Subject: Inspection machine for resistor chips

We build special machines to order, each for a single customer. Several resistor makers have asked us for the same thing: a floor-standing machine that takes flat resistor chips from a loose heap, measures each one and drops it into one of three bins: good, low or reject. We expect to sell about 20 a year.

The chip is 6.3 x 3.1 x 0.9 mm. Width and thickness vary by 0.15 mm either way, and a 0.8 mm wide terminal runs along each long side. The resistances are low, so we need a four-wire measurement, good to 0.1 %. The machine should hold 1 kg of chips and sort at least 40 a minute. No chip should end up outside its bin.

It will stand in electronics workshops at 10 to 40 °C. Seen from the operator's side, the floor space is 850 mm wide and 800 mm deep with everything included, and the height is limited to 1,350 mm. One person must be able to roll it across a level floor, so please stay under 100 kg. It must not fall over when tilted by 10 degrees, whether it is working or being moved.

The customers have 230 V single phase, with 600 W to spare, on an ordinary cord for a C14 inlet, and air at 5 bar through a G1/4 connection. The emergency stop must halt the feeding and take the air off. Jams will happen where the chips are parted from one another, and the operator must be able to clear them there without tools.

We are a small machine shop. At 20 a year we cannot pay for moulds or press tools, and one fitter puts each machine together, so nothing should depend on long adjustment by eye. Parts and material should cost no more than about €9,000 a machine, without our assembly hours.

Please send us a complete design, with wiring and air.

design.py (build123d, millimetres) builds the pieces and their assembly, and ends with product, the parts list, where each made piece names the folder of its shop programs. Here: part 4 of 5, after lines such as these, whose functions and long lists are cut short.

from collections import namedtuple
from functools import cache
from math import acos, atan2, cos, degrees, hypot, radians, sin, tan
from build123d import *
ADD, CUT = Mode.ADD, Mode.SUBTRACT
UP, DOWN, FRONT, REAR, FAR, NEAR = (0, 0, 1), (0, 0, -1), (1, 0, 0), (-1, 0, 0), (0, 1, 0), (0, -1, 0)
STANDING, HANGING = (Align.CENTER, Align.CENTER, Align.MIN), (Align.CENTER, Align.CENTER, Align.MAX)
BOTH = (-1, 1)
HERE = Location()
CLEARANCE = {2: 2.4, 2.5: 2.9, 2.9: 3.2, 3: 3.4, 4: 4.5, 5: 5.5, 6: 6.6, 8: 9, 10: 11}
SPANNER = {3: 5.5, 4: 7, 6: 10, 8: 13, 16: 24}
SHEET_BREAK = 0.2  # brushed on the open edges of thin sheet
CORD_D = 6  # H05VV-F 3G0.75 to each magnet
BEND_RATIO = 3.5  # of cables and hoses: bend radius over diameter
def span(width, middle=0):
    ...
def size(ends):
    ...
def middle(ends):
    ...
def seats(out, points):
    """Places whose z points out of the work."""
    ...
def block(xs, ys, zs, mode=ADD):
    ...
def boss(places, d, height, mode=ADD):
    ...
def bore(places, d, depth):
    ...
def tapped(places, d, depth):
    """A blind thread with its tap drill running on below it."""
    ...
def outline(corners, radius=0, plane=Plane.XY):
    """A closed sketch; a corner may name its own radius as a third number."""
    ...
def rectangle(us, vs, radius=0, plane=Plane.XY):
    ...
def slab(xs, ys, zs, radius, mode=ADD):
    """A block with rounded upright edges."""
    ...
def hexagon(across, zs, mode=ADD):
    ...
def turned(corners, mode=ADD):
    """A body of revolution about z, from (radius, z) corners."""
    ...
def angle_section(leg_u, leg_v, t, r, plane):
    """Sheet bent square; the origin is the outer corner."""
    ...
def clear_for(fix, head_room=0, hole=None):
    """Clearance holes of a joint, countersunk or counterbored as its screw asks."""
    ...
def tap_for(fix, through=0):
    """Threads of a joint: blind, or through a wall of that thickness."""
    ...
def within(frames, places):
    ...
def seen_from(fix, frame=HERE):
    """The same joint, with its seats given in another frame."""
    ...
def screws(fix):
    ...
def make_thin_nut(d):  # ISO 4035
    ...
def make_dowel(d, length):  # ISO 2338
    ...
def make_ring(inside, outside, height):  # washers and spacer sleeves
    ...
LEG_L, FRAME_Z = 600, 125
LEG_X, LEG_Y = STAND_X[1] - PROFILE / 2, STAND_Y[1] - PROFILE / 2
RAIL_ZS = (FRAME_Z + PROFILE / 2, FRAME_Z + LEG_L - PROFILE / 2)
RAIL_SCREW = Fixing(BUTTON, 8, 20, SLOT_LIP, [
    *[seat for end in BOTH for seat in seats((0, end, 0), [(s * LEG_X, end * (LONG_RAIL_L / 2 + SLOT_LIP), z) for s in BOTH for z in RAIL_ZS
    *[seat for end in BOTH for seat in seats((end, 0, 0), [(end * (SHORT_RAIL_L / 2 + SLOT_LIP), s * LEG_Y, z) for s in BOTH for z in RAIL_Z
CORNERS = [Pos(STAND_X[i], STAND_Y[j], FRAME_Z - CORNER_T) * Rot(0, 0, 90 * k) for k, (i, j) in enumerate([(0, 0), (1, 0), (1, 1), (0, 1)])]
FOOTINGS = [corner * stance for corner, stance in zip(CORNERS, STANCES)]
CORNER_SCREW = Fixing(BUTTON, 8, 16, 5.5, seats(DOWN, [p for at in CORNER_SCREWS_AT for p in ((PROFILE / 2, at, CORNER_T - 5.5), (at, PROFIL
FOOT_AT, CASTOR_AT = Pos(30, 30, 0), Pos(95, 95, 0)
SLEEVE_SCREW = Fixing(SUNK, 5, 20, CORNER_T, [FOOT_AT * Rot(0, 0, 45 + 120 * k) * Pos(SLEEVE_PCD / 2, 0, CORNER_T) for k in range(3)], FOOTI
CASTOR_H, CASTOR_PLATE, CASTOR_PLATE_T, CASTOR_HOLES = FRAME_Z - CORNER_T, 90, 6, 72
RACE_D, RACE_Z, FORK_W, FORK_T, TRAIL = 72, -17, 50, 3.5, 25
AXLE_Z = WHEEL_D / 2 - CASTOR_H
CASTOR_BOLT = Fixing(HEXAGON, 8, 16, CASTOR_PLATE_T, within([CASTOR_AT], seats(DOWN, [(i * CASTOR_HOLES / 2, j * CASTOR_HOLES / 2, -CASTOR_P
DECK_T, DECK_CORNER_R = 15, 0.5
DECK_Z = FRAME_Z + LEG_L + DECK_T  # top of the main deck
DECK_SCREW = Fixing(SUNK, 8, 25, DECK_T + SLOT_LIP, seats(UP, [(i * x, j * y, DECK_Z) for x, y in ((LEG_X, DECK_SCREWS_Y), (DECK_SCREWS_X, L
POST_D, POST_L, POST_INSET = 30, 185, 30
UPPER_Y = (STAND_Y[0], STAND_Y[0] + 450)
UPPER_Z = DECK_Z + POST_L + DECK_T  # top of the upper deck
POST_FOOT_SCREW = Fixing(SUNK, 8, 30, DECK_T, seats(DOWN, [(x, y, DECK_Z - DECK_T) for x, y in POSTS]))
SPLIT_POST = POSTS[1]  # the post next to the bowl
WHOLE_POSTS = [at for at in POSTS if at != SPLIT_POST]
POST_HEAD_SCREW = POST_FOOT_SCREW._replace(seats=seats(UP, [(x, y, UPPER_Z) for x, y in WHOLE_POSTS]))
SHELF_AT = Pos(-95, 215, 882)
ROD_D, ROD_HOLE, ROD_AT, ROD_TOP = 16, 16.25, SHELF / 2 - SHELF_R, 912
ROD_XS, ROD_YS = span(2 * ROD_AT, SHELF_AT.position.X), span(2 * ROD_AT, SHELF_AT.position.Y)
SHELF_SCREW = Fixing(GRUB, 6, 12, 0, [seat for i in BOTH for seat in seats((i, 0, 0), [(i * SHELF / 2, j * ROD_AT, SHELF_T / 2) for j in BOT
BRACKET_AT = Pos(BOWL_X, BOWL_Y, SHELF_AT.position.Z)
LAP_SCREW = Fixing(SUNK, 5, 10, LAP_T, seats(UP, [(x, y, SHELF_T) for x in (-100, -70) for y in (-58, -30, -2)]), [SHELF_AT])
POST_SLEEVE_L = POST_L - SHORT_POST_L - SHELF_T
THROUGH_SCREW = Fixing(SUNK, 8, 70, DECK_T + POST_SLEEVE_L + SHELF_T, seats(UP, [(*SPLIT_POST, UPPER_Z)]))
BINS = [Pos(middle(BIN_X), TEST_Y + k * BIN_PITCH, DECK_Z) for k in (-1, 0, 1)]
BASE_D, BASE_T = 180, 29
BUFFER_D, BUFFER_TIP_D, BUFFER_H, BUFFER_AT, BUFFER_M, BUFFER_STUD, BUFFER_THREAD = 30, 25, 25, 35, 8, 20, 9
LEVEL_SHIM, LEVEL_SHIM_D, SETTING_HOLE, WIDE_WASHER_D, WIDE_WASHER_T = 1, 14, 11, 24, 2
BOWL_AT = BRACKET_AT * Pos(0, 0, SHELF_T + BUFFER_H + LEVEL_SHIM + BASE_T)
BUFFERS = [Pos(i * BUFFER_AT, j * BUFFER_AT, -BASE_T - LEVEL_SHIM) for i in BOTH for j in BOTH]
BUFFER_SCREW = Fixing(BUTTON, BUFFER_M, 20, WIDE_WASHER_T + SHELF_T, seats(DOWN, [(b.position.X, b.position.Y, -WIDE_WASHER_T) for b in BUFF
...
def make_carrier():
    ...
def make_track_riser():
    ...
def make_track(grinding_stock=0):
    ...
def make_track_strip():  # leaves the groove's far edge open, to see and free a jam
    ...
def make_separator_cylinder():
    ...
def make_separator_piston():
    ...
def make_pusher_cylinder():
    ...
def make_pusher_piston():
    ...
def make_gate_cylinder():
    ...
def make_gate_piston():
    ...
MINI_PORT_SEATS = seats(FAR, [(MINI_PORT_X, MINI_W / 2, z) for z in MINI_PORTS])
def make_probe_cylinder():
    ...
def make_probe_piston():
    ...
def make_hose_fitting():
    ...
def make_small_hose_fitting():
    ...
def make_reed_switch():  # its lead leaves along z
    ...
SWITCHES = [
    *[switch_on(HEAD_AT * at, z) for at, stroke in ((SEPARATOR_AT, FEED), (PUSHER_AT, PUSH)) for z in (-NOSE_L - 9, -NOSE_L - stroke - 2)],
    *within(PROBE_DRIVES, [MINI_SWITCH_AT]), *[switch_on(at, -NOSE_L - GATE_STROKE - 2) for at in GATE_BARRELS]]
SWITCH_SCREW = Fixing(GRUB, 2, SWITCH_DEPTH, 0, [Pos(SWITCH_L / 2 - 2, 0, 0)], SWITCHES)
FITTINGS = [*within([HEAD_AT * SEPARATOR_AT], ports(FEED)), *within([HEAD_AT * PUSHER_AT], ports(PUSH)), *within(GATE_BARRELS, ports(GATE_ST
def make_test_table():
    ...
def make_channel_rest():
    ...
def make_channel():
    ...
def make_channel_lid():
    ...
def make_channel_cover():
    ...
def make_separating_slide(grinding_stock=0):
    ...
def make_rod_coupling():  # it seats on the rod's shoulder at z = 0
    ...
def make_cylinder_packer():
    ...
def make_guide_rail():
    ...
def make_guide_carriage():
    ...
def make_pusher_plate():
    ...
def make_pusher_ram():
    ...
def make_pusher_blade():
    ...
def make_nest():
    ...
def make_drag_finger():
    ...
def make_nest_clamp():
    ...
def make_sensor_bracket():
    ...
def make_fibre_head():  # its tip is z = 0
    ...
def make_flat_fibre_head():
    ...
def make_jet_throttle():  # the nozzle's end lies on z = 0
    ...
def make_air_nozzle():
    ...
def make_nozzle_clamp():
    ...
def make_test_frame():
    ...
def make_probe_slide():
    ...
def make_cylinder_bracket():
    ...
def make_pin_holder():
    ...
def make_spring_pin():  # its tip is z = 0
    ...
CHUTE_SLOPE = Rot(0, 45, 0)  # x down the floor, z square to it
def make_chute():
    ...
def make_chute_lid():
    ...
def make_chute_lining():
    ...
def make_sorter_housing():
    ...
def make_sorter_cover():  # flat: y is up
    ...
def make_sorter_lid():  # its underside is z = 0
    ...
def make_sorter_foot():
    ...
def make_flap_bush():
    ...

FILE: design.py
def make_flap():
    (low, top), half = FLAP_ENDS, FLAP_T / 2
    tip = (top - FLAP_HEEL) * tan(radians(FLAP_WEDGE)) - half
    lower = [(-half, low + FLAP_TAPER), (-FLAP_EDGE / 2, low), (FLAP_EDGE / 2, low), (half, low + FLAP_TAPER)]
    with BuildPart() as flap:
        extrude(outline([*lower, (half, FLAP_SHOULDER), (tip + FLAP_EDGE, top), (tip, top), (-half, FLAP_HEEL)], plane=Plane.YZ), amount=FLAP_W / 2, both=True)
        bore(seats(FRONT, [(FLAP_W / 2, 0, 0)]), SHAFT_D, FLAP_W)
        bore([FLAP_PIN_AT], FLAP_PIN, FLAP_T)
    return flap.part


def make_flap_lip():
    with BuildPart() as lip:
        block(span(FLAP_W), SEAL, (0, SEAL_T))
    return lip.part


def make_flap_pin():
    with BuildPart() as pin:
        Cylinder(FLAP_PIN / 2, FLAP_T, align=HANGING)
        chamfer(pin.edges().filter_by(GeomType.CIRCLE), FLAP_PIN_WALL / 2)
        Hole(FLAP_PIN / 2 - FLAP_PIN_WALL)
        block(span(FLAP_PIN_SLOT), (-FLAP_PIN, 0), (-FLAP_T, 0), CUT)
    return pin.part


def flap_shaft_blank():
    with BuildPart() as shaft:
        boss(seats(FRONT, [(SHAFT_X[0], 0, 0)]), SHAFT_D - SHAFT_PLAY, size(SHAFT_X))
        chamfer(shaft.edges().filter_by(GeomType.CIRCLE), 0.4)
    return shaft.part


def make_flap_shaft():
    with BuildPart() as shaft:
        add(flap_shaft_blank())
        block(span(SHAFT_FLAT_L, GATE_X), (-SHAFT_D, -SHAFT_FLAT), span(SHAFT_D), CUT)
        bore([FLAP_PIN_AT], FLAP_PIN, FLAP_T)
    return shaft.part


def flap_lever_blank():
    half, top = LEVER_W / 2, LEVER_ARM + LEVER_W / 2
    with BuildPart() as lever:
        extrude(outline([(-half, LEVER_TAIL), (half, LEVER_TAIL), (half, top, LEVER_R), (-half, top, LEVER_R)], plane=Plane.YZ), amount=half, both=True)
        block(span(FORK_GAP), span(LEVER_W), (FORK_Z, top), CUT)
        bore(seats(FRONT, [(half, 0, 0)]), SHAFT_D, LEVER_W)
        bore(seats(FRONT, [(half, 0, LEVER_ARM)]), EYE_PIN - 0.03, LEVER_W)
    return lever.part


def make_flap_lever():
    with BuildPart() as lever:
        add(flap_lever_blank())
        clear_for(LEVER_SCREW._replace(length=LEVER_SCREW.grip), LEVER_W)
        tap_for(LEVER_SCREW, through=LEVER_W)
        tap_for(FLAT_SCREW, through=LEVER_W / 2)
        block(span(LEVER_W), span(LEVER_SLIT), (LEVER_TAIL, 0), CUT)
    return lever.part


def make_rod_eye():  # the rod enters at z = 0
    half = EYE_H / 2
    with BuildPart() as eye:
        extrude(outline([(-half, 0), (half, 0), (half, EYE_L + half, half - 0.5), (-half, EYE_L + half, half - 0.5)], plane=Plane.XZ), amount=EYE_W / 2, both=True)
        bore(seats(FAR, [(0, EYE_W / 2, EYE_L)]), EYE_PIN + 0.03, EYE_W)
        tapped(seats(DOWN, [(0, 0, 0)]), ROD_DIA, EYE_THREAD)
    return eye.part


def make_flap_stop():  # stands on the housing's wall; its flange keeps the buffer on
    r, flange, top = STOP_D / 2, STOP_FLANGE / 2, STOP_L + STOP_FLANGE_T
    with BuildPart() as stop:
        turned([(0, 0), (r - 0.3, 0), (r, 0.3), (r, STOP_L), (flange, STOP_L), (flange, top - 0.3), (flange - 0.3, top), (0, top)])
        clear_for(STOP_SCREW, STOP_L)
    return stop.part


def make_gate_arm():
    wall, half = HOUSING_L / 2, ARM_H / 2
    with BuildPart() as arm:
        extrude(outline([(ARM_X[0], wall), (ARM_FOOT_X, wall), (ARM_FOOT_X, wall + ARM_FOOT_T), (ARM_X[1], wall + ARM_FOOT_T, 2.2), (ARM_X[1], PIVOT_Y), (ARM_X[0], PIVOT_Y)]), amount=half, both=True)
        boss(seats(FRONT, [(ARM_X[0], PIVOT_Y, 0)]), ARM_H, size(ARM_X))
        clear_for(ARM_SCREW, ARM_FOOT_T - ARM_SCREW.grip)
        bore(PIVOT_SEAT, PIVOT_M, size(ARM_X))
    return arm.part


def make_pivot_screw():  # its shoulder seats on z = 0
    with BuildPart() as screw:
        turned([(0, -PIVOT_THREAD), (PIVOT_M / 2, -PIVOT_THREAD), (PIVOT_M / 2, 0), (PIVOT_D / 2, 0), (PIVOT_D / 2, PIVOT_L), (4.5, PIVOT_L), (4.5, PIVOT_L + 3), (0, PIVOT_L + 3)])
        hexagon(2.5, (PIVOT_L + 1, PIVOT_L + 3), CUT)
    return screw.part


# ================================================================ console
def hood_line(inset):
    """Corners of the console's front, slope and top, this far inside its outline."""
    knee, brow = tan(radians(45 - SLOPE_ANGLE / 2)), tan(radians(SLOPE_ANGLE / 2))
    return [(CONSOLE_D - inset, CONSOLE_FRONT - inset * knee), (CONSOLE_TOP - inset * brow, CONSOLE_H - inset), (0, CONSOLE_H - inset)]


def make_console_body():
    t, bend = SHEET, SHEET + SHEET_R
    knee, brow, back = hood_line(t)
    edges = [((0, 0), (knee[0], 0), FLOOR_LIP), ((knee[0], 0), knee, LIP), (knee, brow, LIP)]
    with BuildPart() as body:
        extrude(angle_section(CONSOLE_D, CONSOLE_W / 2, t, SHEET_R, Plane.XY), amount=CONSOLE_H)
        extrude(outline([(0, 0), (knee[0], 0), (*knee, 4), (*brow, 4), back], plane=Plane.XZ), amount=-CONSOLE_W, mode=Mode.INTERSECT)
        for start, end, lip in edges:  # lips turned inward, with a relief at each end
            a, b = Vector(start[0], 0, start[1]), Vector(end[0], 0, end[1])
            along, length = (b - a).normalized(), (b - a).length - 2 * LIP_MARGIN
            plane = Plane((a + b) / 2, x_dir=Vector(FAR).cross(-along), z_dir=-along)
            with Locations(plane):
                Box(2 * (bend + 1), 4 * t, length + 4, mode=CUT)
            extrude(angle_section(bend + 1, lip, t, SHEET_R, plane), amount=length / 2, both=True)
        mirror(about=Plane.XZ.offset(-CONSOLE_W / 2))
        clear_for(CONSOLE_SCREW)
        bore(HOOD_SCREW.seats, CLINCH_HOLE[HOOD_SCREW.d], 3 * t)
        clear_for(MANIFOLD_SCREW)
        extrude(rectangle(*[span(size(ends) + 1, middle(ends)) for ends in (MANIFOLD_PLUG_X, MANIFOLD_PLUG_Z)], 1, Plane.XZ), amount=-t, mode=CUT)
        extrude(rectangle(span(ENTRY[0] - 4), span(ENTRY[1] - 4), 3, Plane(ENTRY_AT)), amount=-t, mode=CUT)
        bore(CORD_GRIPS, CORD_HOLE, t)
        boss(EARTH_STUDS[:1], EARTH_M, t, CUT)
    return body.part


def make_console_hood(edge_break=SHEET_BREAK):
    t, bend = SHEET, SHEET + SHEET_R
    outer, inner = hood_line(0), hood_line(t)
    with BuildPart() as hood:
        extrude(outline([(CONSOLE_D, 0.5), (*outer[0], bend), (*outer[1], bend), outer[2], inner[2], (*inner[1], SHEET_R), (*inner[0], SHEET_R), (CONSOLE_D - t, 0.5)], plane=Plane.XZ), amount=-CONSOLE_W)
        if edge_break:
            sides = hood.edges().group_by(Axis.Y)
            chamfer(sides[0] + sides[-1] + sides[1].group_by(Axis.X)[0] + sides[1].group_by(Axis.Z)[0], edge_break)
        clear_for(HOOD_SCREW)
        extrude(rectangle(span(SCREEN_CUT[0]), span(SCREEN_CUT[1]), 1, Plane(SCREEN_AT)), amount=-t, mode=CUT)
        bore(BUTTONS, BUTTON_HOLE, t)
        extrude(rectangle(*map(span, MAIN_SWITCH_CUT), 0.5, Plane(MAIN_SWITCH_AT)), amount=-t, mode=CUT)
        boss(EARTH_STUDS[1:], EARTH_M, t, CUT)
    return hood.part


def make_backplate():
    with BuildPart() as plate:
        extrude(angle_section(BACK_FOOT, BACK_H, BACK_T, BACK_T, Plane((BACK_X, BACK_Y[1], 0), x_dir=FRONT, z_dir=NEAR)), amount=size(BACK_Y))
        clear_for(BACK_SCREW)
        bore(SMALL_BACK_NUTS, CLINCH_HOLE[BOARD_SCREW.d], BACK_T)
        bore(LARGE_BACK_NUTS, CLINCH_HOLE[DIN_SCREW.d], BACK_T)
        extrude(rectangle(span(INLET_CUT[0]), span(INLET_CUT[1]), 1, Plane(INLET_AT)), amount=-BACK_T, mode=CUT)
        bore(CORD_GRIPS, CORD_HOLE, BACK_FACE)
    return plate.part


def make_clinch_nut(d):
    with BuildPart() as nut:
        boss([HERE], CLINCH_D[d], CLINCH_H[d])
        boss([(0, 0, -CLINCH_SHANK)], CLINCH_HOLE[d], CLINCH_SHANK)
        Hole(d / 2)
    return nut.part


def make_earth_stud():
    with BuildPart() as stud:
        boss([HERE], EARTH_M, EARTH_L)
    return stud.part


def make_ring_terminal():
    with BuildPart() as lug:
        boss([HERE], 2 * EARTH_M, LUG_T)
        block((0, LUG_L), span(3.6), (0, LUG_T))
        boss(seats(FRONT, [(LUG_L / 2, 0, LUG_WIRE_Z)]), 2 * LUG_WIRE_Z, LUG_L / 2)
        bore([(0, 0, LUG_T)], EARTH_M + 0.3, LUG_T)
    return lug.part


def din_rail(ys):
    side = [(0, DIN_BASE / 2), (DIN_H - DIN_T, DIN_BASE / 2), (DIN_H - DIN_T, DIN_W / 2), (DIN_H, DIN_W / 2), (DIN_H, DIN_BASE / 2 - DIN_T), (DIN_T, DIN_BASE / 2 - DIN_T)]
    with BuildPart() as rail:
        extrude(outline(side + [(x, -z) for x, z in side[::-1]], plane=Plane.XZ), amount=size(ys) / 2, both=True)
        bore(seats(FRONT, [(DIN_T, j * (size(ys) / 2 - 12), 0) for j in BOTH]), CLEARANCE[DIN_SCREW.d], DIN_T)
    return rail.part


def make_lower_din_rail():
    return din_rail(DIN_RAILS[0][0])


def make_upper_din_rail():
    return din_rail(DIN_RAILS[1][0])


def module_at(module):
    return CONSOLE_AT * Pos(BACK_FACE, module.y, DIN_RAILS[module.rail][1])


def terminals(module):
    """Screw terminals on the module's lower and upper shoulder."""
    count = max(int((module.width - 1) // TERMINAL_PITCH), 1)
    return [(DIN_H + module.depth - SHOULDER, (k - (count - 1) / 2) * TERMINAL_PITCH, j * (module.height / 2 - TERMINAL_IN)) for j in BOTH for k in range(count)]


def make_module(module):
    """A case for the top-hat rail, with a raised nose between two rows of terminals."""
    front, half = DIN_H + module.depth, module.height / 2
    side = [(DIN_H, DIN_W / 2), (DIN_H - DIN_T, DIN_W / 2), (DIN_H - DIN_T, DIN_W / 2 - CATCH), (4.5, DIN_W / 2 + 0.5), (4.5, half), (front - SHOULDER, half, 1), (front - SHOULDER, half - 2 * TERMINAL_IN), (front, half - 2 * TERMINAL_IN, 2)]
    with BuildPart() as case:
        extrude(outline(side + [(c[0], -c[1], *c[2:]) for c in side[::-1]], plane=Plane.XZ), amount=module.width / 2, both=True)
        bore(seats(FRONT, terminals(module)), 5, 1)
        block((front - 0.5, front), span(module.width * 0.7), span(half - TERMINAL_IN, 3), CUT)
    return case.part


def make_interface_board():
    with BuildPart() as board:
        slab(span(BOARD_L), span(BOARD_W), (0, BOARD_T), BOARD_R)
        with Locations(*BOARD_HOLES):
            Hole(1.6)
    return board.part


def make_board_standoff():
    with BuildPart() as standoff:
        hexagon(SPANNER[BOARD_SCREW.d], (0, STANDOFF_H))
        boss([(0, 0, -6)], BOARD_SCREW.d, 6)
        bore([(0, 0, STANDOFF_H)], BOARD_SCREW.d, 6)
    return standoff.part


def make_valve_manifold():
    with BuildPart() as manifold:
        block(MANIFOLD_X, (-MANIFOLD_T, 0), MANIFOLD_Z)
        for z in VALVE_ZS:
            block(VALVE_X, (-MANIFOLD_T - VALVE_H, -MANIFOLD_T), span(VALVE_PITCH - 1, z))
        outlets = seats(NEAR, [(x, OUTLET_FACE, z) for z in VALVE_ZS for x in OUTLET_XS])
        del outlets[PUFF_OUTLET + 1]  # the nozzle's 3/2 valve has one outlet
        boss(within(outlets, [Pos(0, 0, -2)]), 8, 2)
        bore(outlets, 3, 2)
        bore([seat * Pos(0, 0, -SHEET) for seat in MANIFOLD_SCREW.seats], MANIFOLD_SCREW.d, 8)
        boss([MANIFOLD_PORT * Pos(0, 0, -6)], 11, 6)
        boss([(x, -MANIFOLD_T / 2, MANIFOLD_Z[1]) for x in span(30, middle(VALVE_X))], 10, 14)  # silencers
        block(MANIFOLD_PLUG_X, (0, MANIFOLD_PLUG_L), MANIFOLD_PLUG_Z)
    return manifold.part


def make_cable_entry():
    with BuildPart() as entry:
        slab(span(ENTRY[0]), span(ENTRY[1]), (0, 2), 5)
        slab(span(ENTRY[0] - 4), span(ENTRY[1] - 4), (-SHEET, 0), 3)
        slab(span(ENTRY[0] - 2.5), span(ENTRY[1] - 2.5), (-SHEET - 1.5, -SHEET), 3.5)
        with Locations(*ENTRY_HOLES):
            Hole(1.25)
    return entry.part


def make_console_cord_grip():
    return cord_grip(CORD_HOLE, CORD_HOLE + 3, 3, SHEET)


def make_backplate_grommet():
    return cord_grip(CORD_HOLE, CORD_HOLE + 3, 2, BACK_T)


def make_mains_inlet():  # the cord plugs in from +z
    with BuildPart() as inlet:
        slab(span(INLET_FLANGE[0]), span(INLET_FLANGE[1]), (0, INLET_T), 2)
        slab(span(INLET_LUGS + 10), span(10), (0, INLET_T), 4.9)
        slab(span(INLET_CUT[0] - 0.4), span(INLET_CUT[1] - 0.4), (-INLET_DEPTH, 0), 2.3)
        extrude(outline([(-12.3, -21.8), (12.3, -21.8), (12.3, -10.2), (7.3, -5.2), (-7.3, -5.2), (-12.3, -10.2)], plane=Plane.XY.offset(INLET_T)), amount=-16.5, mode=CUT)
        for x, y in ((-7, -15.5), (7, -15.5), (0, -11.5)):
            block(span(2, x), span(4, y), (-14, 1.5))  # pins
        block(span(24), span(8), (INLET_T, INLET_T + 1))  # fuse drawer
        block(span(8), span(2, -24), (INLET_T, INLET_T + 8))  # latch
        clear_for(INLET_SCREW._replace(seats=within([INLET_AT.inverse()], INLET_SCREW.seats)))
    return inlet.part


def make_main_switch():
    (high, wide), tilt = MAIN_SWITCH_CUT, 10
    with BuildPart() as switch:
        slab(span(high + 3), span(wide + 3), (0, 1.5), 1)
        slab(span(high), span(wide), (-MAIN_SWITCH_DEPTH, 0), 0.6)
        extrude(outline([(-tilt, 1.5), (tilt, 1.5), (tilt, 4), (0, 2.5), (-tilt, 2)], plane=Plane.XZ), amount=wide / 2 - 2, both=True)  # rocker
        for side in BOTH:  # sprung catches behind the panel
            edge = side * high / 2
            extrude(outline([(edge, -SHEET), (edge + side * CATCH, -SHEET), (edge, -SHEET - 5)], plane=Plane.XZ), amount=wide / 4, both=True)
    return switch.part


def make_air_inlet():  # bulkhead union: G1/4 below the deck, 6 mm tube above
    with BuildPart() as union:
        hexagon(19, (-14, 0))
        boss([HERE], AIR_INLET_M, AIR_INLET_L)
        boss([(0, 0, -14)], 13.2, 11, CUT)
        Hole(2)
    return union.part


def make_air_unit():  # filter with a self-draining bowl, regulator and gauge; behind them dump valve and pressure switch; all on one bracket
    w, t, (low, top), rear = AIR_UNIT, AIR_BRACKET_T, AIR_BODY_Z, -1.5 * AIR_UNIT
    with BuildPart() as unit:
        block((rear - 20, rear + t), span(w), (0, t))
        block((rear, rear + t), span(w), (0, low))
        block((rear, w / 2), span(w), AIR_BODY_Z)
        turned([(0, AIR_BOWL_Z), (4, AIR_BOWL_Z), (4, AIR_BOWL_Z + 6), (13, AIR_BOWL_Z + 14), (13, low), (0, low)])
        boss([(0, 0, top)], 24, AIR_UNIT_H - top)  # knob
        bore(seats(NEAR, [(0, -w / 2, middle(AIR_BODY_Z))]), 24, 1.5)  # gauge
        block(span(22, -w), span(22), (top, AIR_UNIT_H - 5))  # coil and pressure switch
        block((w / 2, AIR_IN_X + 5), span(10), (low, middle(AIR_BODY_Z) + 5))  # inlet elbow
        boss(seats(FAR, [(AIR_OUT_X, w / 2, middle(AIR_BODY_Z))]), 11, 4)
        clear_for(AIR_UNIT_SCREW)
    return unit.part


def make_touch_screen():
    with BuildPart() as screen:
        slab(span(SCREEN[0]), span(SCREEN[1]), (0, BEZEL_T), 4)
        chamfer(screen.faces().sort_by(Axis.Z)[-1].edges(), 1.5)
        block(span(87), span(155), (BEZEL_T - 1, BEZEL_T), CUT)
        slab(span(SCREEN_CUT[0]), span(SCREEN_CUT[1]), (-SCREEN_DEPTH, 0), 2)
        for side in BOTH:  # sprung catches behind the panel
            edge = side * SCREEN_CUT[0] / 2
            extrude(outline([(edge, -SHEET), (edge + side * CATCH, -SHEET), (edge, -SHEET - 5)], plane=Plane.XZ), amount=SCREEN_CUT[1] / 3, both=True)
    return screen.part


def make_button_head():
    r = BUTTON_D / 2
    with BuildPart() as head:
        turned([(0, -14), (BUTTON_M / 2, -14), (BUTTON_M / 2, 0), (r, 0), (r, BUTTON_H - 3, 0.8), (r - 2, BUTTON_H - 3), (r - 2, BUTTON_H, 1), (0, BUTTON_H)])
    return head.part


def make_contact_block():
    with BuildPart() as contacts:
        boss([(0, 0, -16)], BUTTON_D - 1, 16 - SHEET)
        block(span(BUTTON_D - 2), span(20), (-BUTTON_DEPTH, -16))
        bore([HERE], BUTTON_M, 15)
    return contacts.part


# ================================================================ hoses and leads
def out_of(place, axis=UP):
    return (place * Pos(*axis)).position - place.position


def terminal(module, n):
    """Terminals count along the lower row, then along the upper."""
    return module_at(module) * seats(FRONT, terminals(module))[n]


def plug(place):
    return CONSOLE_AT * BOARD_AT * Pos(*place, BOARD_T)


def in_console(way, *points):
    return within([CONSOLE_AT], seats(way, points))


BARBS = within([*FITTINGS, *within(PROBE_DRIVES, MINI_PORT_SEATS)], [Pos(0, 0, BARB_L)])
OUTLETS = in_console(NEAR, *[(x, OUTLET_FACE, z) for z in VALVE_ZS for x in OUTLET_XS])
REEDS = within(SWITCHES, [Pos(-3, 0, 0)])
PIN_TAILS = [at * Pos(x, y, tip + PIN_L) for at, tip in zip(PROBE_HOLDERS, PIN_TIPS) for x, y in PINS]
ENTRIES = [CONSOLE_AT * ENTRY_AT * Pos(x, y, 0) for x, y in ENTRY_HOLES]
GRIPS = within([CONSOLE_AT], CORD_GRIPS)
THROTTLE_END = THROTTLE_AT * Pos(0, 0, THROTTLE_L + THROTTLE_BARB)
FLAT_FIBRES = within(SENSOR_SCREW.frames, seats(FRONT, [(SENSOR_X[1], 0, SENSOR_T / 2)]))
FIBRE_END = HEAD_AT * Pos(CHANNEL_MIDDLE, 0, FIBRE_Z[1])
BOWL_COIL = BOWL_AT * seats(FAR, [(LEAD_HOLE_AT[0], MAGNET_Y + COIL_W / 2, ROOM_H / 2)])[0]
BOWL_LEAD_HOLE = BOWL_AT * Pos(*LEAD_HOLE_AT, -BASE_T)
LINEAR_COIL = LINEAR_AT * seats(FRONT, [(COIL_X[1], CORD_Y, BUSH_AT[1])])[0]
LINEAR_GRIP = LINEAR_AT * seats(NEAR, [(BUSH_AT[0], SIDE_Y + SIDE_T, BUSH_AT[1])])[0]
INLET_TAGS = [CONSOLE_AT * INLET_AT * at for at in seats(DOWN, [(0, y, -INLET_DEPTH) for y in (-14, 0, 14)])]
LUGS = within(LUG_SEATS, seats(FRONT, [(LUG_L, 0, LUG_WIRE_Z)]))
LINEAR_EARTHS = within([LINEAR_AT], seats(REAR, [(COIL_X[1] - COIL_YOKE, j * (SIDE_Y - LUG_WIRE_Z), middle(COIL_Z)) for j in BOTH]))
BOND_TAG = LINEAR_AT * Pos(COIL_X[1] - COIL_YOKE / 2, 10, COIL_Z[1])
BOWL_EARTH = BOWL_AT * seats(FAR, [(2, MAGNET_Y + COIL_W / 2, ROOM_H / 2 - 10)])[0]
CONTACTS = within(within([CONSOLE_AT], BUTTONS), seats(DOWN, [(0, 0, -BUTTON_DEPTH)]))
SCREEN_PLUG = CONSOLE_AT * SCREEN_AT * seats(DOWN, [(20, -20, -SCREEN_DEPTH)])[0]
MANIFOLD_AIR, MANIFOLD_PLUG = CONSOLE_AT * MANIFOLD_PORT, in_console(FRONT, (MANIFOLD_PLUG_X[1], MANIFOLD_PLUG_L - 6, middle(MANIFOLD_PLUG_Z)))[0]
SWITCH_TAGS = within([CONSOLE_AT * MAIN_SWITCH_AT], seats(DOWN, [(i * 7, j * 5, -MAIN_SWITCH_DEPTH) for i in BOTH for j in BOTH]))
FIBRE_PORTS = within([module_at(AMPLIFIER)], seats(FRONT, [(DIN_H + AMPLIFIER.depth - 0.5, 0, z) for z in (12, 6, 0, -6)]))
UNION = AIR_INLET_AT * Pos(0, 0, AIR_INLET_L)
UNIT_IN, UNIT_DRAIN = within([AIR_UNIT_AT], seats(DOWN, [(AIR_IN_X, 0, AIR_BODY_Z[0]), (0, 0, AIR_BOWL_Z)]))
UNIT_OUT, UNIT_PLUG = AIR_UNIT_AT * seats(FAR, [(AIR_OUT_X, AIR_UNIT / 2 + 4, middle(AIR_BODY_Z))])[0], AIR_UNIT_AT * Pos(-26, 0, AIR_UNIT_H - 5)


def corners_of(start, *legs):
    """Each leg is a way and the place where it ends. In a way, x56 runs along x to 56, a bare x to that place's x,
    x56,z900 runs aslant, and o20 runs 20 out of the start."""
    corners = [start.position]
    for way, place in zip(legs[::2], legs[1::2]):
        for move in way.split():
            corner = dict(zip("xyz", corners[-1] + out_of(start) * float(move[1:] if move[0] == "o" else 0)))
            corner.update({step[0]: float(step[1:] or getattr(place.position, step[0].upper())) for step in move.split(",") if step[0] != "o"})
            corners.append(Vector(*corner.values()))
    return corners


def cable(d, finish, body, start, *legs):
    """A cable from its start on a body to its end on the frame, with round bends; its first straight moves with that body."""
    corners, radius = corners_of(start, *legs), BEND_RATIO * d
    through = [[body, corners[0], out_of(start)]]
    for before, corner, after in zip(corners, corners[1:], corners[2:]):
        into, onward = (corner - before).normalized(), (after - corner).normalized()
        half = radians(into.get_angle(onward)) / 2
        if half > 0.01:
            crown = corner + (onward - into).normalized() * radius * (1 / cos(half) - 1)
            bend = [(corner - into * radius * tan(half), into), (crown, (into + onward).normalized()), (corner + onward * radius * tan(half), onward)]
            on = body if len(through) == 1 else "frame"
            through += [[on, *point] for point in bend if (point[0] - through[-1][1]).length > 0.5]
    return {"d": d, "finish": finish, "through": [*through, ["frame", corners[-1], (corners[-1] - corners[-2]).normalized()]]}


def twin(d, *run):
    """Two cores side by side, in the room of one cable."""
    whole = cable(d, *run)
    aside = max((Vector(1, j, k) for j in BOTH for k in BOTH), key=lambda across: min(across.cross(way).length for *_, way in whole["through"]))
    return [{**whole, "d": 0.45 * d, "through": [[on, at + aside * side * d / 6, way] for on, at, way in whole["through"]]} for side in BOTH]


HOSE, LEAD, BLACK, BROWN, NEUTRAL, EARTH, SIGNAL = "white plastic", "light grey plastic", "black plastic", "brown plastic", "blue plastic", "green plastic", "grey plastic"
# A sheathed cable of several cores is one line that ends at the first of its terminals; clips and ties are left off
CABLES = [
    cable(2, BLACK, "frame", FIBRE_END, "z1192 x37,y-92 z1108 y4 x52 x,z1056 z y", ENTRIES[7], "y116 z986 x152 y z x", FIBRE_PORTS[0]),  # test line, receiver
    cable(1.2, BLACK, "frame", FLAT_FIBRES[0], "y-70 z996 y-27 x z y", ENTRIES[19], "y116 z896 x138 y352 z y x", FIBRE_PORTS[3]),  # test line, sender
    cable(1.2, BLACK, "frame", FLAT_FIBRES[1], "x40 z1040 y-4 x z y", ENTRIES[14], "y128 z948 x146 y z x", FIBRE_PORTS[2]),  # pocket, sender
    cable(1.2, BLACK, "frame", FLAT_FIBRES[2], "x64 y0 x,z1066 z y", ENTRIES[0], "y122 z x150 y x", FIBRE_PORTS[1]),  # pocket, receiver
    cable(CORD_D, LEAD, "frame", BOWL_COIL, "y z", BOWL_LEAD_HOLE, "z896 y130 x-300,y156,z887 x-209,y256 y x16 x42,z x", GRIPS[1], "x100 x136,z892 x170 y z x", terminal(BOWL_CONTROL, 7)),  # bowl magnet, with earth
    cable(CORD_D, LEAD, "frame", LINEAR_COIL, "x y", LINEAR_GRIP, "y-4 x-96,z990 z944 y98 x-60,z932 x-5 z x40 y x", GRIPS[0], "x100 x130,z900 x162 y z x", terminal(LINEAR_CONTROL, 11)),  # linear magnet, with earth
    *[cable(1.5, EARTH, "frame", lug, "o6 z x", core) for lug, core in zip(LUGS[2:], LINEAR_EARTHS)],  # earth to the linear feeder's side plates
    cable(1.5, EARTH, "track", LUGS[5], "y x z", BOND_TAG),  # earth to the carrier and the track
    cable(1.5, EARTH, "frame", LUGS[4], "x z y", BOWL_EARTH),  # earth to the bowl's base
    cable(3, HOSE, "near barrel", BARBS[4], "o14 y14 x,y40,z y", OUTLETS[2]),  # near gate
    cable(3, HOSE, "near barrel", BARBS[5], "o14 y-238 x72,y-228 y10 x,y36,z y", OUTLETS[3]),  # near gate

    cable(3, HOSE, "far barrel", BARBS[6], "o14 y-57 x58.5,y-48 y34 x,y50,z y", OUTLETS[0]),  # far gate
    cable(3, HOSE, "far barrel", BARBS[7], "o14 y28 x,y46,z y", OUTLETS[1]),  # far gate
    cable(3, HOSE, "frame", BARBS[0], "x54 y48 x,z1036 z y", OUTLETS[12]),  # separating slide
    cable(3, HOSE, "frame", BARBS[1], "x60 y48 x,z1036 z y", OUTLETS[13]),  # separating slide
    cable(3, HOSE, "frame", BARBS[2], "y-97 x-70 x-46,z1069 x50 y30 x,z1024 z y", OUTLETS[6]),  # pusher
    cable(3, HOSE, "frame", BARBS[3], "y-93 x-76 x-46,z1064 x56 y26 x,z1011 z y", OUTLETS[7]),  # pusher
    cable(3, HOSE, "frame", BARBS[8], "y-112 z1082 y43 x53 x,z1036 z y", OUTLETS[10]),  # upper probe
    cable(3, HOSE, "frame", BARBS[9], "y-104 z1087 y39 x53 x,z1024 z y", OUTLETS[11]),  # upper probe
    cable(3, HOSE, "frame", BARBS[10], "y-129 x48,y-119 y-50 y-20,z976 y20 x62 x78,z x y", OUTLETS[4]),  # lower probe
    cable(3, HOSE, "frame", BARBS[11], "y-129 x48,y-119 y-60 y-36,z y14 x y", OUTLETS[5]),  # lower probe
    cable(3, HOSE, "frame", THROTTLE_END, "y-96 x37,y-72,z1102 y35 x56 x,z1036 z y", OUTLETS[PUFF_OUTLET]),  # nozzle
    cable(1.2, LEAD, "upper probe", PIN_TAILS[0], "z1139 y-110 z1080 y-22 x,z1016 z y", ENTRIES[12], "y130 z938 x146 y z x", terminal(METER, 0)),  # upper probe, current
    cable(1.2, LEAD, "upper probe", PIN_TAILS[1], "z1136 y-114 z1078 y-24 x,z1016 z y", ENTRIES[5], "y150 x150 z958 y z x", terminal(METER, 1)),  # upper probe, voltage
    cable(1.2, LEAD, "lower probe", PIN_TAILS[2], "z1034 y-122 z1070 y-116 x58,y-104,z1072 y-26 x,z1010 z y", ENTRIES[13], "y146 z908 y x136 z x", terminal(METER, 2)),  # lower probe, current
    cable(1.2, LEAD, "lower probe", PIN_TAILS[3], "z1038 y-126 z1066 y-119 x60,y-107,z1070 y-28 x,z1010 z y", ENTRIES[6], "y146 x150 z962 y z x", terminal(METER, 3)),  # lower probe, voltage
    *twin(1.6, LEAD, "frame", REEDS[0], "x42 y-12 x,z1031 z y", ENTRIES[10], "y104 y130,z y x", plug(SWITCH_PLUGS[0])),  # slide out
    *twin(1.6, LEAD, "frame", REEDS[1], "x45 y-10 x,z1038 z y", ENTRIES[9], "y104 y130,z y x", plug(SWITCH_PLUGS[1])),  # slide back
    *twin(1.6, LEAD, "frame", REEDS[2], "y-90.5 x-70 x-44,z1069 x38 x48,z1082 y-20 x,z1022 z y", ENTRIES[4], "y104 y130,z y x", plug(SWITCH_PLUGS[3])),  # pusher out
    *twin(1.6, LEAD, "frame", REEDS[3], "y-88.5 x-70 x-44,z1069 x36 x46,z1084 y-18 x,z1022 z y", ENTRIES[11], "y104 y130,z y x", plug(SWITCH_PLUGS[2])),  # pusher back
    *twin(1.6, LEAD, "frame", REEDS[4], "y-118 z1088 y-16 x,z1028 z y", ENTRIES[3], "y104 y130,z y x", plug(SWITCH_PLUGS[4])),  # upper probe open
    *twin(1.6, LEAD, "frame", REEDS[5], "y-130 x52 y-110 y-94,z988 y-14 x z y", ENTRIES[2], "y104 y130,z y x", plug(SWITCH_PLUGS[5])),  # lower probe open
    *twin(1.6, LEAD, "near barrel", REEDS[6], "o8 y-230 x55,y-216,z952 y-24 x z y", ENTRIES[1], "y104 x98,y130,z y x", plug(SWITCH_PLUGS[7])),  # near gate
    *twin(1.6, LEAD, "far barrel", REEDS[7], "o8 y-20 x z y", ENTRIES[8], "y104 x98,y130,z y x", plug(SWITCH_PLUGS[6])),  # far gate
    cable(6, NEUTRAL, "frame", UNION, "z", UNIT_IN),  # air in
    cable(6, NEUTRAL, "frame", UNIT_OUT, "y z", MANIFOLD_AIR),  # air to the valves
    cable(6, HOSE, "frame", UNIT_DRAIN, "z", AIR_INLET_AT),  # condensate, out through the deck
    cable(2.5, BROWN, "frame", INLET_TAGS[2], "z784 x186 y z x", SWITCH_TAGS[1]),  # mains live
    cable(2.5, NEUTRAL, "frame", INLET_TAGS[1], "z778 x190 y z x", SWITCH_TAGS[0]),  # mains neutral
    cable(2.5, BROWN, "frame", SWITCH_TAGS[3], "x182 y z x", terminal(BREAKER, 1)),  # live to the breaker
    cable(2.5, NEUTRAL, "frame", SWITCH_TAGS[2], "x176 y z x", terminal(BREAKER, 3)),  # neutral to the breaker
    cable(2.5, EARTH, "frame", INLET_TAGS[0], "z776 y348 z756 y z x", terminal(EARTH_BLOCK, 0)),  # mains earth
    cable(2.5, EARTH, "frame", LUGS[0], "z828 y172 x220 z y x", terminal(EARTH_BLOCK, 2)),  # earth to the console
    cable(2.5, EARTH, "frame", LUGS[1], "z828 x166 y x", terminal(EARTH_BLOCK, 5)),  # earth to the hood
    cable(2.5, EARTH, "frame", terminal(EARTH_BLOCK, 3), "x158 y z x", terminal(SUPPLY, 3)),  # earth to the supply
    cable(2.5, BROWN, "frame", terminal(BREAKER, 7), "x158 z822 y z x", terminal(SUPPLY, 6)),  # live to the supply
    cable(2.5, NEUTRAL, "frame", terminal(BREAKER, 9), "x162 z822 y z x", terminal(SUPPLY, 7)),  # neutral to the supply
    cable(2.5, BROWN, "frame", terminal(BREAKER, 6), "x154 z866 y z x", terminal(RELAY, 5)),  # live to the relay's contacts
    cable(2.5, BROWN, "frame", terminal(RELAY, 2), "x158 y180 x178 y x", terminal(BOWL_CONTROL, 1)),  # switched live
    cable(2.5, BROWN, "frame", terminal(BOWL_CONTROL, 4), "x154 y x", terminal(LINEAR_CONTROL, 1)),  # switched live
    cable(2.5, NEUTRAL, "frame", terminal(BREAKER, 8), "x162 z822 y z x", terminal(LINEAR_CONTROL, 9)),  # neutral to the feeders
    cable(2.5, NEUTRAL, "frame", terminal(LINEAR_CONTROL, 7), "x154 y x", terminal(BOWL_CONTROL, 10)),  # neutral to the feeders
    cable(2.5, EARTH, "frame", terminal(EARTH_BLOCK, 1), "x160 z y x", terminal(LINEAR_CONTROL, 5)),  # earth to the linear feeder
    cable(2.5, EARTH, "frame", terminal(EARTH_BLOCK, 4), "x132 z808 x168 y z x", terminal(BOWL_CONTROL, 9)),  # earth to the bowl feeder
    cable(3, SIGNAL, "frame", terminal(SUPPLY, 9), "x156 z y x", terminal(PLC, 11)),  # 24 V and 0 V
    cable(3, SIGNAL, "frame", terminal(SUPPLY, 8), "x172 z y x", plug(POWER_PLUG)),  # 24 V and 0 V
    cable(3, SIGNAL, "frame", terminal(PLC, 1), "x164 z892 y z x", terminal(RELAY, 4)),  # 24 V and 0 V out, the relay's state and the air pressure back
    *twin(3, SIGNAL, "frame", CONTACTS[0], "o14 x74 y102 z x160 y x", terminal(RELAY, 3)),  # stop, two channels
    *twin(3, SIGNAL, "frame", CONTACTS[1], "o14 y100 x184 z x160 y x", terminal(RELAY, 0)),  # start and reset
    cable(2.5, SIGNAL, "frame", UNIT_PLUG, "z y", ENTRIES[20], "y110 z880 x168 y z x", terminal(RELAY, 1)),  # dump valve and pressure switch
    cable(4, SIGNAL, "frame", SCREEN_PLUG, "o18 y198 x112 z958 x148 z y x", terminal(PLC, 17)),  # 24 V and RS-485
    cable(3, SIGNAL, "frame", terminal(PLC, 23), "x144 y x", terminal(METER, 7)),  # 24 V and RS-485
    cable(3, SIGNAL, "frame", terminal(PLC, 8), "x154 z958 y z x", terminal(AMPLIFIER, 0)),  # 24 V and signal
    cable(3, SIGNAL, "frame", terminal(PLC, 3), "x184 y z x", terminal(BOWL_CONTROL, 8)),  # feeder on
    cable(3, SIGNAL, "frame", terminal(PLC, 6), "x178 z y x", terminal(LINEAR_CONTROL, 8)),  # feeder on
    cable(4, SIGNAL, "frame", terminal(PLC, 0), "x152 z954 y z x", plug(PLC_PLUG)),  # inputs and outputs
    cable(4, SIGNAL, "frame", plug(VALVE_PLUG), "x158 z y x", MANIFOLD_PLUG),  # valve coils
]


if __name__ == "__main__":
    def copies(piece, places):
        return [place * piece for place in places]

    castors = within(FOOTINGS, [CASTOR_AT])
    axles = within(castors, [Pos(TRAIL, 0, AXLE_Z) * Rot(90, 0, 0)])
    slot_nuts = slot_nut_places()
    pack_planes = within([BOWL_AT], within(PACKS, [PACK_PLANE]))
    bolt_planes = within([BOWL_AT], within(PACK_ENDS, [PACK_PLANE * Pos(0, LEAF_HOLES / 2, 0)]))
    layers = [k * (LEAF_T + SHIM_T) - PACK_T / 2 for k in range(LEAVES)]
    bowl_leaves, linear_leaves = within(pack_planes, [Pos(0, 0, z) for z in layers]), within([LINEAR_AT], within(BLADES, [BLADE_PLANE]))
    quills = [at * Pos(0, 0, QUILL_Z[1]) for at in PROBE_DRIVES]
    rod_eyes = within(GATE_RODS, [Pos(0, 0, EYE_Z)])
    chute_roof = CHUTE_AT * Pos(0, 0, CHUTE_TOP) * CHUTE_SLOPE
    flap_backs, flap_pins = within(FLAP_BLADES, [FLAP_BACK]), within(FLAP_BLADES, [FLAP_PIN_AT])
    clinch_nuts = [CONSOLE_AT * seat * Pos(0, 0, -2 * SHEET) * Rot(180, 0, 0) for seat in HOOD_SCREW.seats]
    small_nuts, large_nuts = (within(within([CONSOLE_AT], holes), [Pos(0, 0, -BACK_T) * Rot(180, 0, 0)]) for holes in (SMALL_BACK_NUTS, LARGE_BACK_NUTS))
    side_spacers = [*within(SIDE_SCREW.seats, [Pos(0, 0, -SIDE_SCREW.grip)]), *within(SIDE_SCREW.seats + COIL_SCREW.seats, [Pos(0, 0, -SIDE_GAP)])]
    studs = [LINEAR_AT * Pos(x, y, 0) for x, y in STUDS]
    feet = within(FOOTINGS, [FOOT_AT * Pos(0, 0, -CASTOR_H)])
    assembly = Compound(children=[
        *copies(make_leg(), [Pos(i * LEG_X, j * LEG_Y, FRAME_Z) for i in BOTH for j in BOTH]),  # Leg
        *copies(make_long_rail(), [Pos(i * LEG_X, 0, z) * Rot(90, 0, 0) for i in BOTH for z in RAIL_ZS]),  # Long rail
        *copies(make_short_rail(), [Pos(0, j * LEG_Y, z) * Rot(0, 90, 0) for j in BOTH for z in RAIL_ZS]),  # Short rail
        *screws(RAIL_SCREW),  # Rail screw
        *copies(make_slot_nut(), slot_nuts),  # Slot nut
        *copies(make_corner_plate(), CORNERS[1:3]),  # Corner plate
        CORNERS[0] * make_near_outrigger(),  # Near outrigger-1
        CORNERS[3] * make_far_outrigger(),  # Far outrigger-1
        *screws(CORNER_SCREW),  # Corner screw
        *copies(make_foot_sleeve(), within(FOOTINGS, [FOOT_AT])),  # Foot sleeve
        *screws(SLEEVE_SCREW),  # Sleeve screw
        *copies(make_levelling_foot(), feet),  # Levelling foot
        *copies(make_castor_plate(), castors),  # Castor plate
        *copies(make_castor_fork(), castors),  # Castor fork
        *copies(make_castor_wheel(), axles),  # Castor wheel
        *screws(CASTOR_BOLT),  # Castor bolt
        Pos(0, 0, DECK_Z) * make_main_deck(),  # Main deck-1
        *screws(DECK_SCREW),  # Deck screw
        *copies(make_deck_post(), [Pos(x, y, DECK_Z) for x, y in WHOLE_POSTS]),  # Deck post
        Pos(*SPLIT_POST, DECK_Z) * make_short_deck_post(),  # Short deck post-1
        Pos(*SPLIT_POST, DECK_Z + POST_L - POST_SLEEVE_L) * make_post_sleeve(),  # Post sleeve-1
        *screws(POST_FOOT_SCREW),  # Post foot screw
        Pos(0, middle(UPPER_Y), UPPER_Z) * make_upper_deck(),  # Upper deck-1
        *screws(POST_HEAD_SCREW),  # Post head screw
        *screws(THROUGH_SCREW),  # Through screw
        *copies(make_front_shelf_rod(), [Pos(ROD_XS[1], y, ROD_TOP) for y in ROD_YS]),  # Front shelf rod
        *copies(make_rear_shelf_rod(), [Pos(ROD_XS[0], y, ROD_TOP) for y in ROD_YS]),  # Rear shelf rod
        *copies(make_thin_nut(ROD_D), seats(DOWN, [(ROD_XS[1], y, DECK_Z - DECK_T) for y in ROD_YS])),  # Rod nut
        SHELF_AT * make_shelf(),  # Shelf-1
        *screws(SHELF_SCREW),  # Shelf screw
        BRACKET_AT * make_bowl_bracket(),  # Bowl bracket-1
        *screws(LAP_SCREW),  # Lap screw
        *copies(make_bin_wall(), BINS),  # Bin wall
        *copies(make_bin_floor(), BINS),  # Bin floor

        *copies(make_rubber_buffer(), within([BOWL_AT], BUFFERS)),  # Rubber buffer
        *copies(make_ring(BUFFER_M + 0.1, LEVEL_SHIM_D, LEVEL_SHIM), within([BOWL_AT], BUFFERS)),  # Levelling shim
        *copies(make_ring(BUFFER_M + 0.4, WIDE_WASHER_D, WIDE_WASHER_T), [BRACKET_AT * seat * Pos(0, 0, -WIDE_WASHER_T) for seat in BUFFER_SCREW.seats]),  # Wide washer
        *screws(BUFFER_SCREW),  # Buffer screw
        BOWL_AT * make_bowl_base(),  # Bowl base-1
        BOWL_AT * Pos(*LEAD_HOLE_AT, 0) * make_lead_bush(),  # Lead bush-1
        *screws(BASE_EARTH_SCREW),  # Earth screw
        BOWL_AT * make_drive_cover(),  # Drive cover-1
        *screws(COVER_SCREW),  # Cover screw
        *copies(make_spring_block(), within([BOWL_AT], PACK_ENDS)),  # Spring block
        *screws(LOW_BLOCK_SCREW),  # Low block screw
        *screws(TOP_BLOCK_SCREW),  # Top block screw
        *copies(make_bowl_leaf(), bowl_leaves),  # Bowl leaf
        *copies(make_leaf_spacer(), within(bolt_planes, [Pos(0, 0, z + LEAF_T) for z in layers[:-1]])),  # Leaf spacer
        *copies(make_leaf_clamp(), within(bolt_planes, [Pos(0, 0, PACK_T / 2)])),  # Leaf clamp
        *screws(SPRING_BOLT),  # Spring bolt
        *copies(make_magnet_stand(), within([BOWL_AT], STANDS)),  # Magnet stand
        *screws(STAND_SCREW),  # Stand screw
        *copies(make_ring(HANGER_WASHER_BORE, HANGER_WASHER_D, HANGER_WASHER_T), within(seen_from(HANGER_SCREW).seats, [Pos(0, 0, -HANGER_WASHER_T)])),  # Hanger washer
        *screws(HANGER_SCREW),  # Hanger screw
        BOWL_AT * STANDS[0] * make_bowl_magnet(),  # Bowl magnet-1
        BOWL_AT * STANDS[1] * make_bowl_armature(),  # Bowl armature-1
        *screws(CORE_SCREW),  # Core screw
        TOP_AT * make_top_plate(),  # Top plate-1
        DISH_AT * make_bowl(),  # Bowl-1
        *screws(CENTRE_BOLT),  # Centre bolt
        DISH_AT * make_bowl_outlet(),  # Bowl outlet-1
        DISH_AT * make_wiper_strip(),  # Wiper strip-1
        *screws(OUTLET_SCREW),  # Outlet screw
        *screws(WIPER_SCREW),  # Wiper screw

        *copies(make_feeder_stud(), studs),  # Feeder stud
        *copies(make_thin_nut(STUD_M), seats(DOWN, [(at.position.X, at.position.Y, UPPER_Z - DECK_T) for at in studs])),  # Stud nut
        LINEAR_AT * make_linear_base(),  # Linear base-1
        *screws(STUD_SCREW),  # Stud screw
        *copies(make_end_leaf(), within([LINEAR_AT], END_PLANES)),  # End leaf
        *screws(BED_END_SCREW),  # Base end screw
        *screws(MASS_END_SCREW),  # Mass end screw
        LINEAR_AT * make_counter_mass(),  # Counter mass-1
        LINEAR_AT * make_cord_guide(),  # Cord guide-1
        *screws(DUCT_SCREW),  # Cord guide screw
        *copies(make_spring_shoe(), within([LINEAR_AT], BLADE_ENDS)),  # Spring shoe
        *screws(LOW_SHOE_SCREW),  # Low shoe screw
        *screws(TOP_SHOE_SCREW),  # Top shoe screw
        *copies(make_linear_leaf(), linear_leaves),  # Linear leaf
        *copies(make_clamp_bar(), within([LINEAR_AT], within(BLADE_ENDS, [BLADE_PLANE * Pos((BLADE_L - BAR_W) / 2, 0, BLADE_T / 2)]))),  # Clamp bar
        *screws(BLADE_SCREW),  # Leaf screw
        LINEAR_AT * make_linear_magnet(),  # Linear magnet-1
        LINEAR_AT * make_linear_armature(),  # Linear armature-1
        LINEAR_AT * make_armature_yoke(),  # Armature yoke-1
        *screws(KEEPER_SCREW),  # Armature screw
        *screws(YOKE_SCREW),  # Yoke screw
        LINEAR_AT * Pos(0, -SIDE_Y, 0) * Rot(90, 0, 0) * make_near_side_plate(),  # Near side plate-1
        LINEAR_AT * Pos(0, SIDE_Y + SIDE_T, 0) * Rot(90, 0, 0) * make_far_side_plate(),  # Far side plate-1
        *copies(make_ring(4.3, 8, SIDE_GAP), within([LINEAR_AT], side_spacers)),  # Side spacer
        *screws(SIDE_SCREW),  # Side screw
        *screws(COIL_SCREW),  # Coil screw
        LINEAR_AT * seats(FAR, [(BUSH_AT[0], SIDE_Y + SIDE_T, BUSH_AT[1])])[0] * make_feeder_cord_grip(),  # Feeder cord grip-1
        LINEAR_AT * make_carrier(),  # Carrier-1
        *screws(BOND_SCREW),  # Bond screw
        LINEAR_AT * make_track_riser(),  # Track riser-1
        *screws(RISER_SCREW),  # Riser screw
        LINEAR_AT * make_track(),  # Track-1
        *screws(TRACK_SCREW),  # Track screw
        LINEAR_AT * make_track_strip(),  # Track strip-1
        *screws(STRIP_SCREW),  # Strip screw

        *copies(make_table_pillar(), [HEAD_AT * Pos(x, y, -TABLE_T - PILLAR_L) for x, y in PILLARS]),  # Table pillar
        *screws(PILLAR_FOOT_SCREW),  # Pillar foot screw
        *screws(PILLAR_HEAD_SCREW),  # Pillar head screw
        HEAD_AT * make_test_table(),  # Test table-1
        HEAD_AT * make_channel_rest(),  # Channel rest-1
        HEAD_AT * make_channel(),  # Channel-1
        *screws(CHANNEL_SCREW),  # Channel screw
        *copies(make_dowel(CHANNEL_DOWEL, CHANNEL_DOWEL_L), [HEAD_AT * Pos(x, y, -CHANNEL_DOWEL_L / 2) for x, y in CHANNEL_DOWELS]),  # Channel dowel
        *copies(make_flat_fibre_head(), SENSOR_SCREW.frames),  # Flat fibre head
        *screws(SENSOR_SCREW),  # Fibre head screw
        HEAD_AT * make_channel_lid(),  # Channel lid-1
        *screws(LID_SCREW),  # Lid screw
        HEAD_AT * make_channel_cover(),  # Channel cover-1
        *screws(HATCH_SCREW),  # Thumb screw
        HEAD_AT * make_separating_slide(),  # Separating slide-1
        HEAD_AT * SEPARATOR_AT * Pos(0, 0, SEPARATOR_ROD) * make_rod_coupling(),  # Rod coupling-1
        HEAD_AT * SEPARATOR_AT * make_separator_cylinder(),  # Separator cylinder-1
        HEAD_AT * SEPARATOR_AT * make_separator_piston(),  # Separator piston-1
        *screws(SEPARATOR_SCREW),  # Separator screw
        *screws(SLIDE_STOP),  # Slide stop
        HEAD_AT * make_cylinder_packer(),  # Cylinder packer-1
        HEAD_AT * PUSHER_AT * make_pusher_cylinder(),  # Pusher cylinder-1
        HEAD_AT * PUSHER_AT * make_pusher_piston(),  # Pusher piston-1
        *screws(PUSHER_SCREW),  # Pusher screw
        *copies(make_thin_nut(ROD_DIA), [HEAD_AT * seats(REAR, [(HEAD_PLATE_X[0], 0, PUSHER_Z)])[0], *within(rod_eyes, [Rot(180, 0, 0)])]),  # Rod lock nut
        HEAD_AT * make_guide_rail(),  # Guide rail-1
        *screws(GUIDE_SCREW),  # Guide screw
        HEAD_AT * make_guide_carriage(),  # Guide carriage-1
        HEAD_AT * make_pusher_ram(),  # Pusher ram-1

        *screws(RAM_SCREW),  # Ram screw
        HEAD_AT * make_pusher_plate(),  # Pusher plate-1
        *screws(HEAD_PLATE_SCREW),  # Plate screw
        HEAD_AT * make_pusher_blade(),  # Pusher blade-1
        *screws(TONGUE_SCREW),  # Blade screw
        HEAD_AT * make_nest(),  # Nest-1
        HEAD_AT * make_drag_finger(),  # Drag finger-1
        HEAD_AT * make_nest_clamp(),  # Nest clamp-1
        *copies(make_dowel(NEST_DOWEL, NEST_DOWEL_L), [HEAD_AT * Pos(x, y, NEST_CLAMP_Z[1] - NEST_DOWEL_L) for x, y in NEST_DOWELS]),  # Nest dowel
        *screws(NEST_SCREW),  # Nest screw
        HEAD_AT * make_sensor_bracket(),  # Sensor bracket-1
        *screws(GALLOWS_SCREW),  # Sensor screw
        HEAD_AT * Pos(CHANNEL_MIDDLE, 0, FIBRE_Z[0]) * make_fibre_head(),  # Fibre head-1
        *copies(make_thin_nut(FIBRE_M), [HEAD_AT * Pos(CHANNEL_MIDDLE, 0, GALLOWS_Z[1]), *quills]),  # Small lock nut
        HEAD_AT * make_nozzle_clamp(),  # Nozzle clamp-1
        *screws(CLAMP_SCREW),  # Clamp screw
        HEAD_AT * make_air_nozzle(),  # Air nozzle-1
        *screws(NOZZLE_SCREW),  # Nozzle screw
        THROTTLE_AT * make_jet_throttle(),  # Jet throttle-1
        PROBE_AT * make_test_frame(),  # Test frame-1
        *screws(FRAME_SCREW),  # Frame screw
        *copies(make_probe_slide(), PROBE_HOLDERS),  # Probe slide
        *copies(make_cylinder_bracket(), PROBE_DRIVES),  # Cylinder bracket
        *screws(ANGLE_SCREW),  # Bracket screw
        *copies(make_probe_cylinder(), PROBE_DRIVES),  # Probe cylinder
        *copies(make_probe_piston(), PROBE_DRIVES),  # Probe piston
        *screws(MINI_SCREW),  # Probe cylinder screw
        *copies(make_pin_holder(), PROBE_HOLDERS),  # Pin holder
        *screws(HOLDER_SCREW),  # Holder screw
        *copies(make_spring_pin(), [at * Pos(x, y, tip) for at, tip in zip(PROBE_HOLDERS, PIN_TIPS) for x, y in PINS]),  # Spring pin
        CHUTE_AT * make_chute(),  # Chute-1
        chute_roof * make_chute_lid(),  # Chute lid-1
        chute_roof * make_chute_lining(),  # Chute lining-1
        *screws(CHUTE_SCREW),  # Chute screw
        *copies(make_hose_fitting(), FITTINGS),  # Hose fitting
        *copies(make_small_hose_fitting(), within(PROBE_DRIVES, MINI_PORT_SEATS)),  # Small hose fitting
        *copies(make_reed_switch(), SWITCHES),  # Reed switch
        *screws(SWITCH_SCREW),  # Switch screw

        SORTER_AT * make_sorter_housing(),  # Sorter housing-1
        SORTER_AT * FRONT_AT * make_sorter_cover(),  # Sorter cover-1
        *copies(make_dowel(FRONT_DOWEL, FRONT_DOWEL_L), within([SORTER_AT * FRONT_AT * Pos(0, 0, -FRONT_DOWEL_IN)], FRONT_DOWELS)),  # Sorter dowel
        *screws(FRONT_SCREW),  # Sorter screw
        SORTER_LID_AT * make_sorter_lid(),  # Sorter lid-1
        *screws(SORTER_LID_SCREW),  # Sorter lid screw
        *copies(make_sorter_foot(), within([SORTER_AT], ENDS)),  # Sorter foot
        *screws(FOOT_WALL_SCREW),  # Foot wall screw
        *screws(FOOT_DECK_SCREW),  # Foot deck screw
        *copies(make_flap_bush(), within([SORTER_AT], BUSHES)),  # Flap bush
        *copies(make_flap(), FLAP_BLADES),  # Flap
        *copies(make_flap_lip(), flap_backs),  # Flap lip
        *copies(make_flap_shaft(), FLAP_SHAFTS),  # Flap shaft
        *copies(make_flap_pin(), flap_pins),  # Flap pin
        *copies(make_ring(SHAFT_D, FLAP_SHIM_D, FLAP_SHIM), within(FLAPS, [seats((i, 0, 0), [(i * FLAP_W / 2, 0, 0)])[0] for i in BOTH])),  # Flap shim
        SORTER_AT * STOP_AT * make_flap_stop(),  # Flap stop-1
        SORTER_AT * STOP_AT * make_ring(STOP_D, STOP_PAD_D, STOP_L),  # Stop buffer-1
        *screws(STOP_SCREW),  # Stop screw
        *copies(make_flap_lever(), LEVERS),  # Flap lever
        *screws(LEVER_SCREW),  # Lever screw
        *screws(FLAT_SCREW),  # Lever set screw
        *copies(make_dowel(EYE_PIN, LEVER_W), within(FLAPS, seats(FRONT, [(GATE_X - LEVER_W / 2, 0, LEVER_ARM)]))),  # Eye pin
        *copies(make_rod_eye(), rod_eyes),  # Rod eye
        *copies(make_gate_cylinder(), GATE_BARRELS),  # Gate cylinder
        *copies(make_gate_piston(), GATE_RODS),  # Gate piston
        *copies(make_gate_arm(), ARMS),  # Gate arm
        *screws(ARM_SCREW),  # Arm screw
        *copies(make_pivot_screw(), within(ARMS, PIVOT_SEAT)),  # Pivot screw

        CONSOLE_AT * make_console_body(),  # Console body-1
        *screws(CONSOLE_SCREW),  # Console screw
        *copies(make_clinch_nut(HOOD_SCREW.d), clinch_nuts + small_nuts),  # Clinch nut
        CONSOLE_AT * make_console_hood(),  # Console hood-1
        *screws(HOOD_SCREW),  # Hood screw
        CONSOLE_AT * SCREEN_AT * make_touch_screen(),  # Touch screen-1
        CONSOLE_AT * BUTTONS[0] * make_button_head(),  # Stop button-1
        CONSOLE_AT * BUTTONS[0] * make_contact_block(),  # Stop contacts-1
        CONSOLE_AT * BUTTONS[1] * make_button_head(),  # Start button-1
        CONSOLE_AT * BUTTONS[1] * make_contact_block(),  # Start contacts-1
        *copies(make_earth_stud(), [*within([CONSOLE_AT], EARTH_STUDS), *SIDE_EARTH_STUDS]),  # Earth stud
        *copies(make_ring_terminal(), LUG_SEATS),  # Ring terminal
        *copies(make_ring(4.3, 8, LOCK_T), within(LUG_SEATS, [Pos(0, 0, LUG_T)])),  # Toothed washer
        *copies(make_thin_nut(EARTH_M), within(LUG_SEATS[:4], [Pos(0, 0, LUG_T + LOCK_T)])),  # Earth nut
        CONSOLE_AT * make_backplate(),  # Backplate-1
        *copies(make_clinch_nut(DIN_SCREW.d), large_nuts),  # Rail clinch nut
        *copies(make_backplate_grommet(), within(GRIPS, [Pos(0, 0, -BACK_FACE) * Rot(180, 0, 0)])),  # Backplate grommet
        *screws(BACK_SCREW),  # Backplate screw
        CONSOLE_AT * Pos(BACK_FACE, middle(DIN_RAILS[0][0]), DIN_RAILS[0][1]) * make_lower_din_rail(),  # Lower DIN rail-1
        CONSOLE_AT * Pos(BACK_FACE, middle(DIN_RAILS[1][0]), DIN_RAILS[1][1]) * make_upper_din_rail(),  # Upper DIN rail-1
        *screws(DIN_SCREW),  # DIN screw
        module_at(RELAY) * make_module(RELAY),  # Safety relay-1
        *copies(make_module(BOWL_CONTROL), [module_at(BOWL_CONTROL), module_at(LINEAR_CONTROL)]),  # Feeder controller
        module_at(BREAKER) * make_module(BREAKER),  # Breaker-1
        module_at(SUPPLY) * make_module(SUPPLY),  # Power supply-1
        module_at(EARTH_BLOCK) * make_module(EARTH_BLOCK),  # Earth block-1
        module_at(PLC) * make_module(PLC),  # PLC-1
        module_at(METER) * make_module(METER),  # Meter-1
        module_at(AMPLIFIER) * make_module(AMPLIFIER),  # Fibre amplifier-1
        *copies(make_board_standoff(), [CONSOLE_AT * BOARD_AT * Pos(x, y, -STANDOFF_H) for x, y in BOARD_HOLES]),  # Board standoff
        CONSOLE_AT * BOARD_AT * make_interface_board(),  # Interface board-1
        *screws(BOARD_SCREW),  # Board screw
        CONSOLE_AT * make_valve_manifold(),  # Valve manifold-1
        *screws(MANIFOLD_SCREW),  # Manifold screw
        CONSOLE_AT * ENTRY_AT * make_cable_entry(),  # Cable entry-1
        *copies(make_console_cord_grip(), within([CONSOLE_AT], CORD_GRIPS)),  # Console cord grip
        CONSOLE_AT * INLET_AT * make_mains_inlet(),  # Mains inlet-1
        *screws(INLET_SCREW),  # Inlet screw
        CONSOLE_AT * MAIN_SWITCH_AT * make_main_switch(),  # Main switch-1
        AIR_INLET_AT * make_air_inlet(),  # Air inlet-1
        AIR_UNIT_AT * make_air_unit(),  # Air unit-1
        *screws(AIR_UNIT_SCREW),  # Air unit screw
    ])
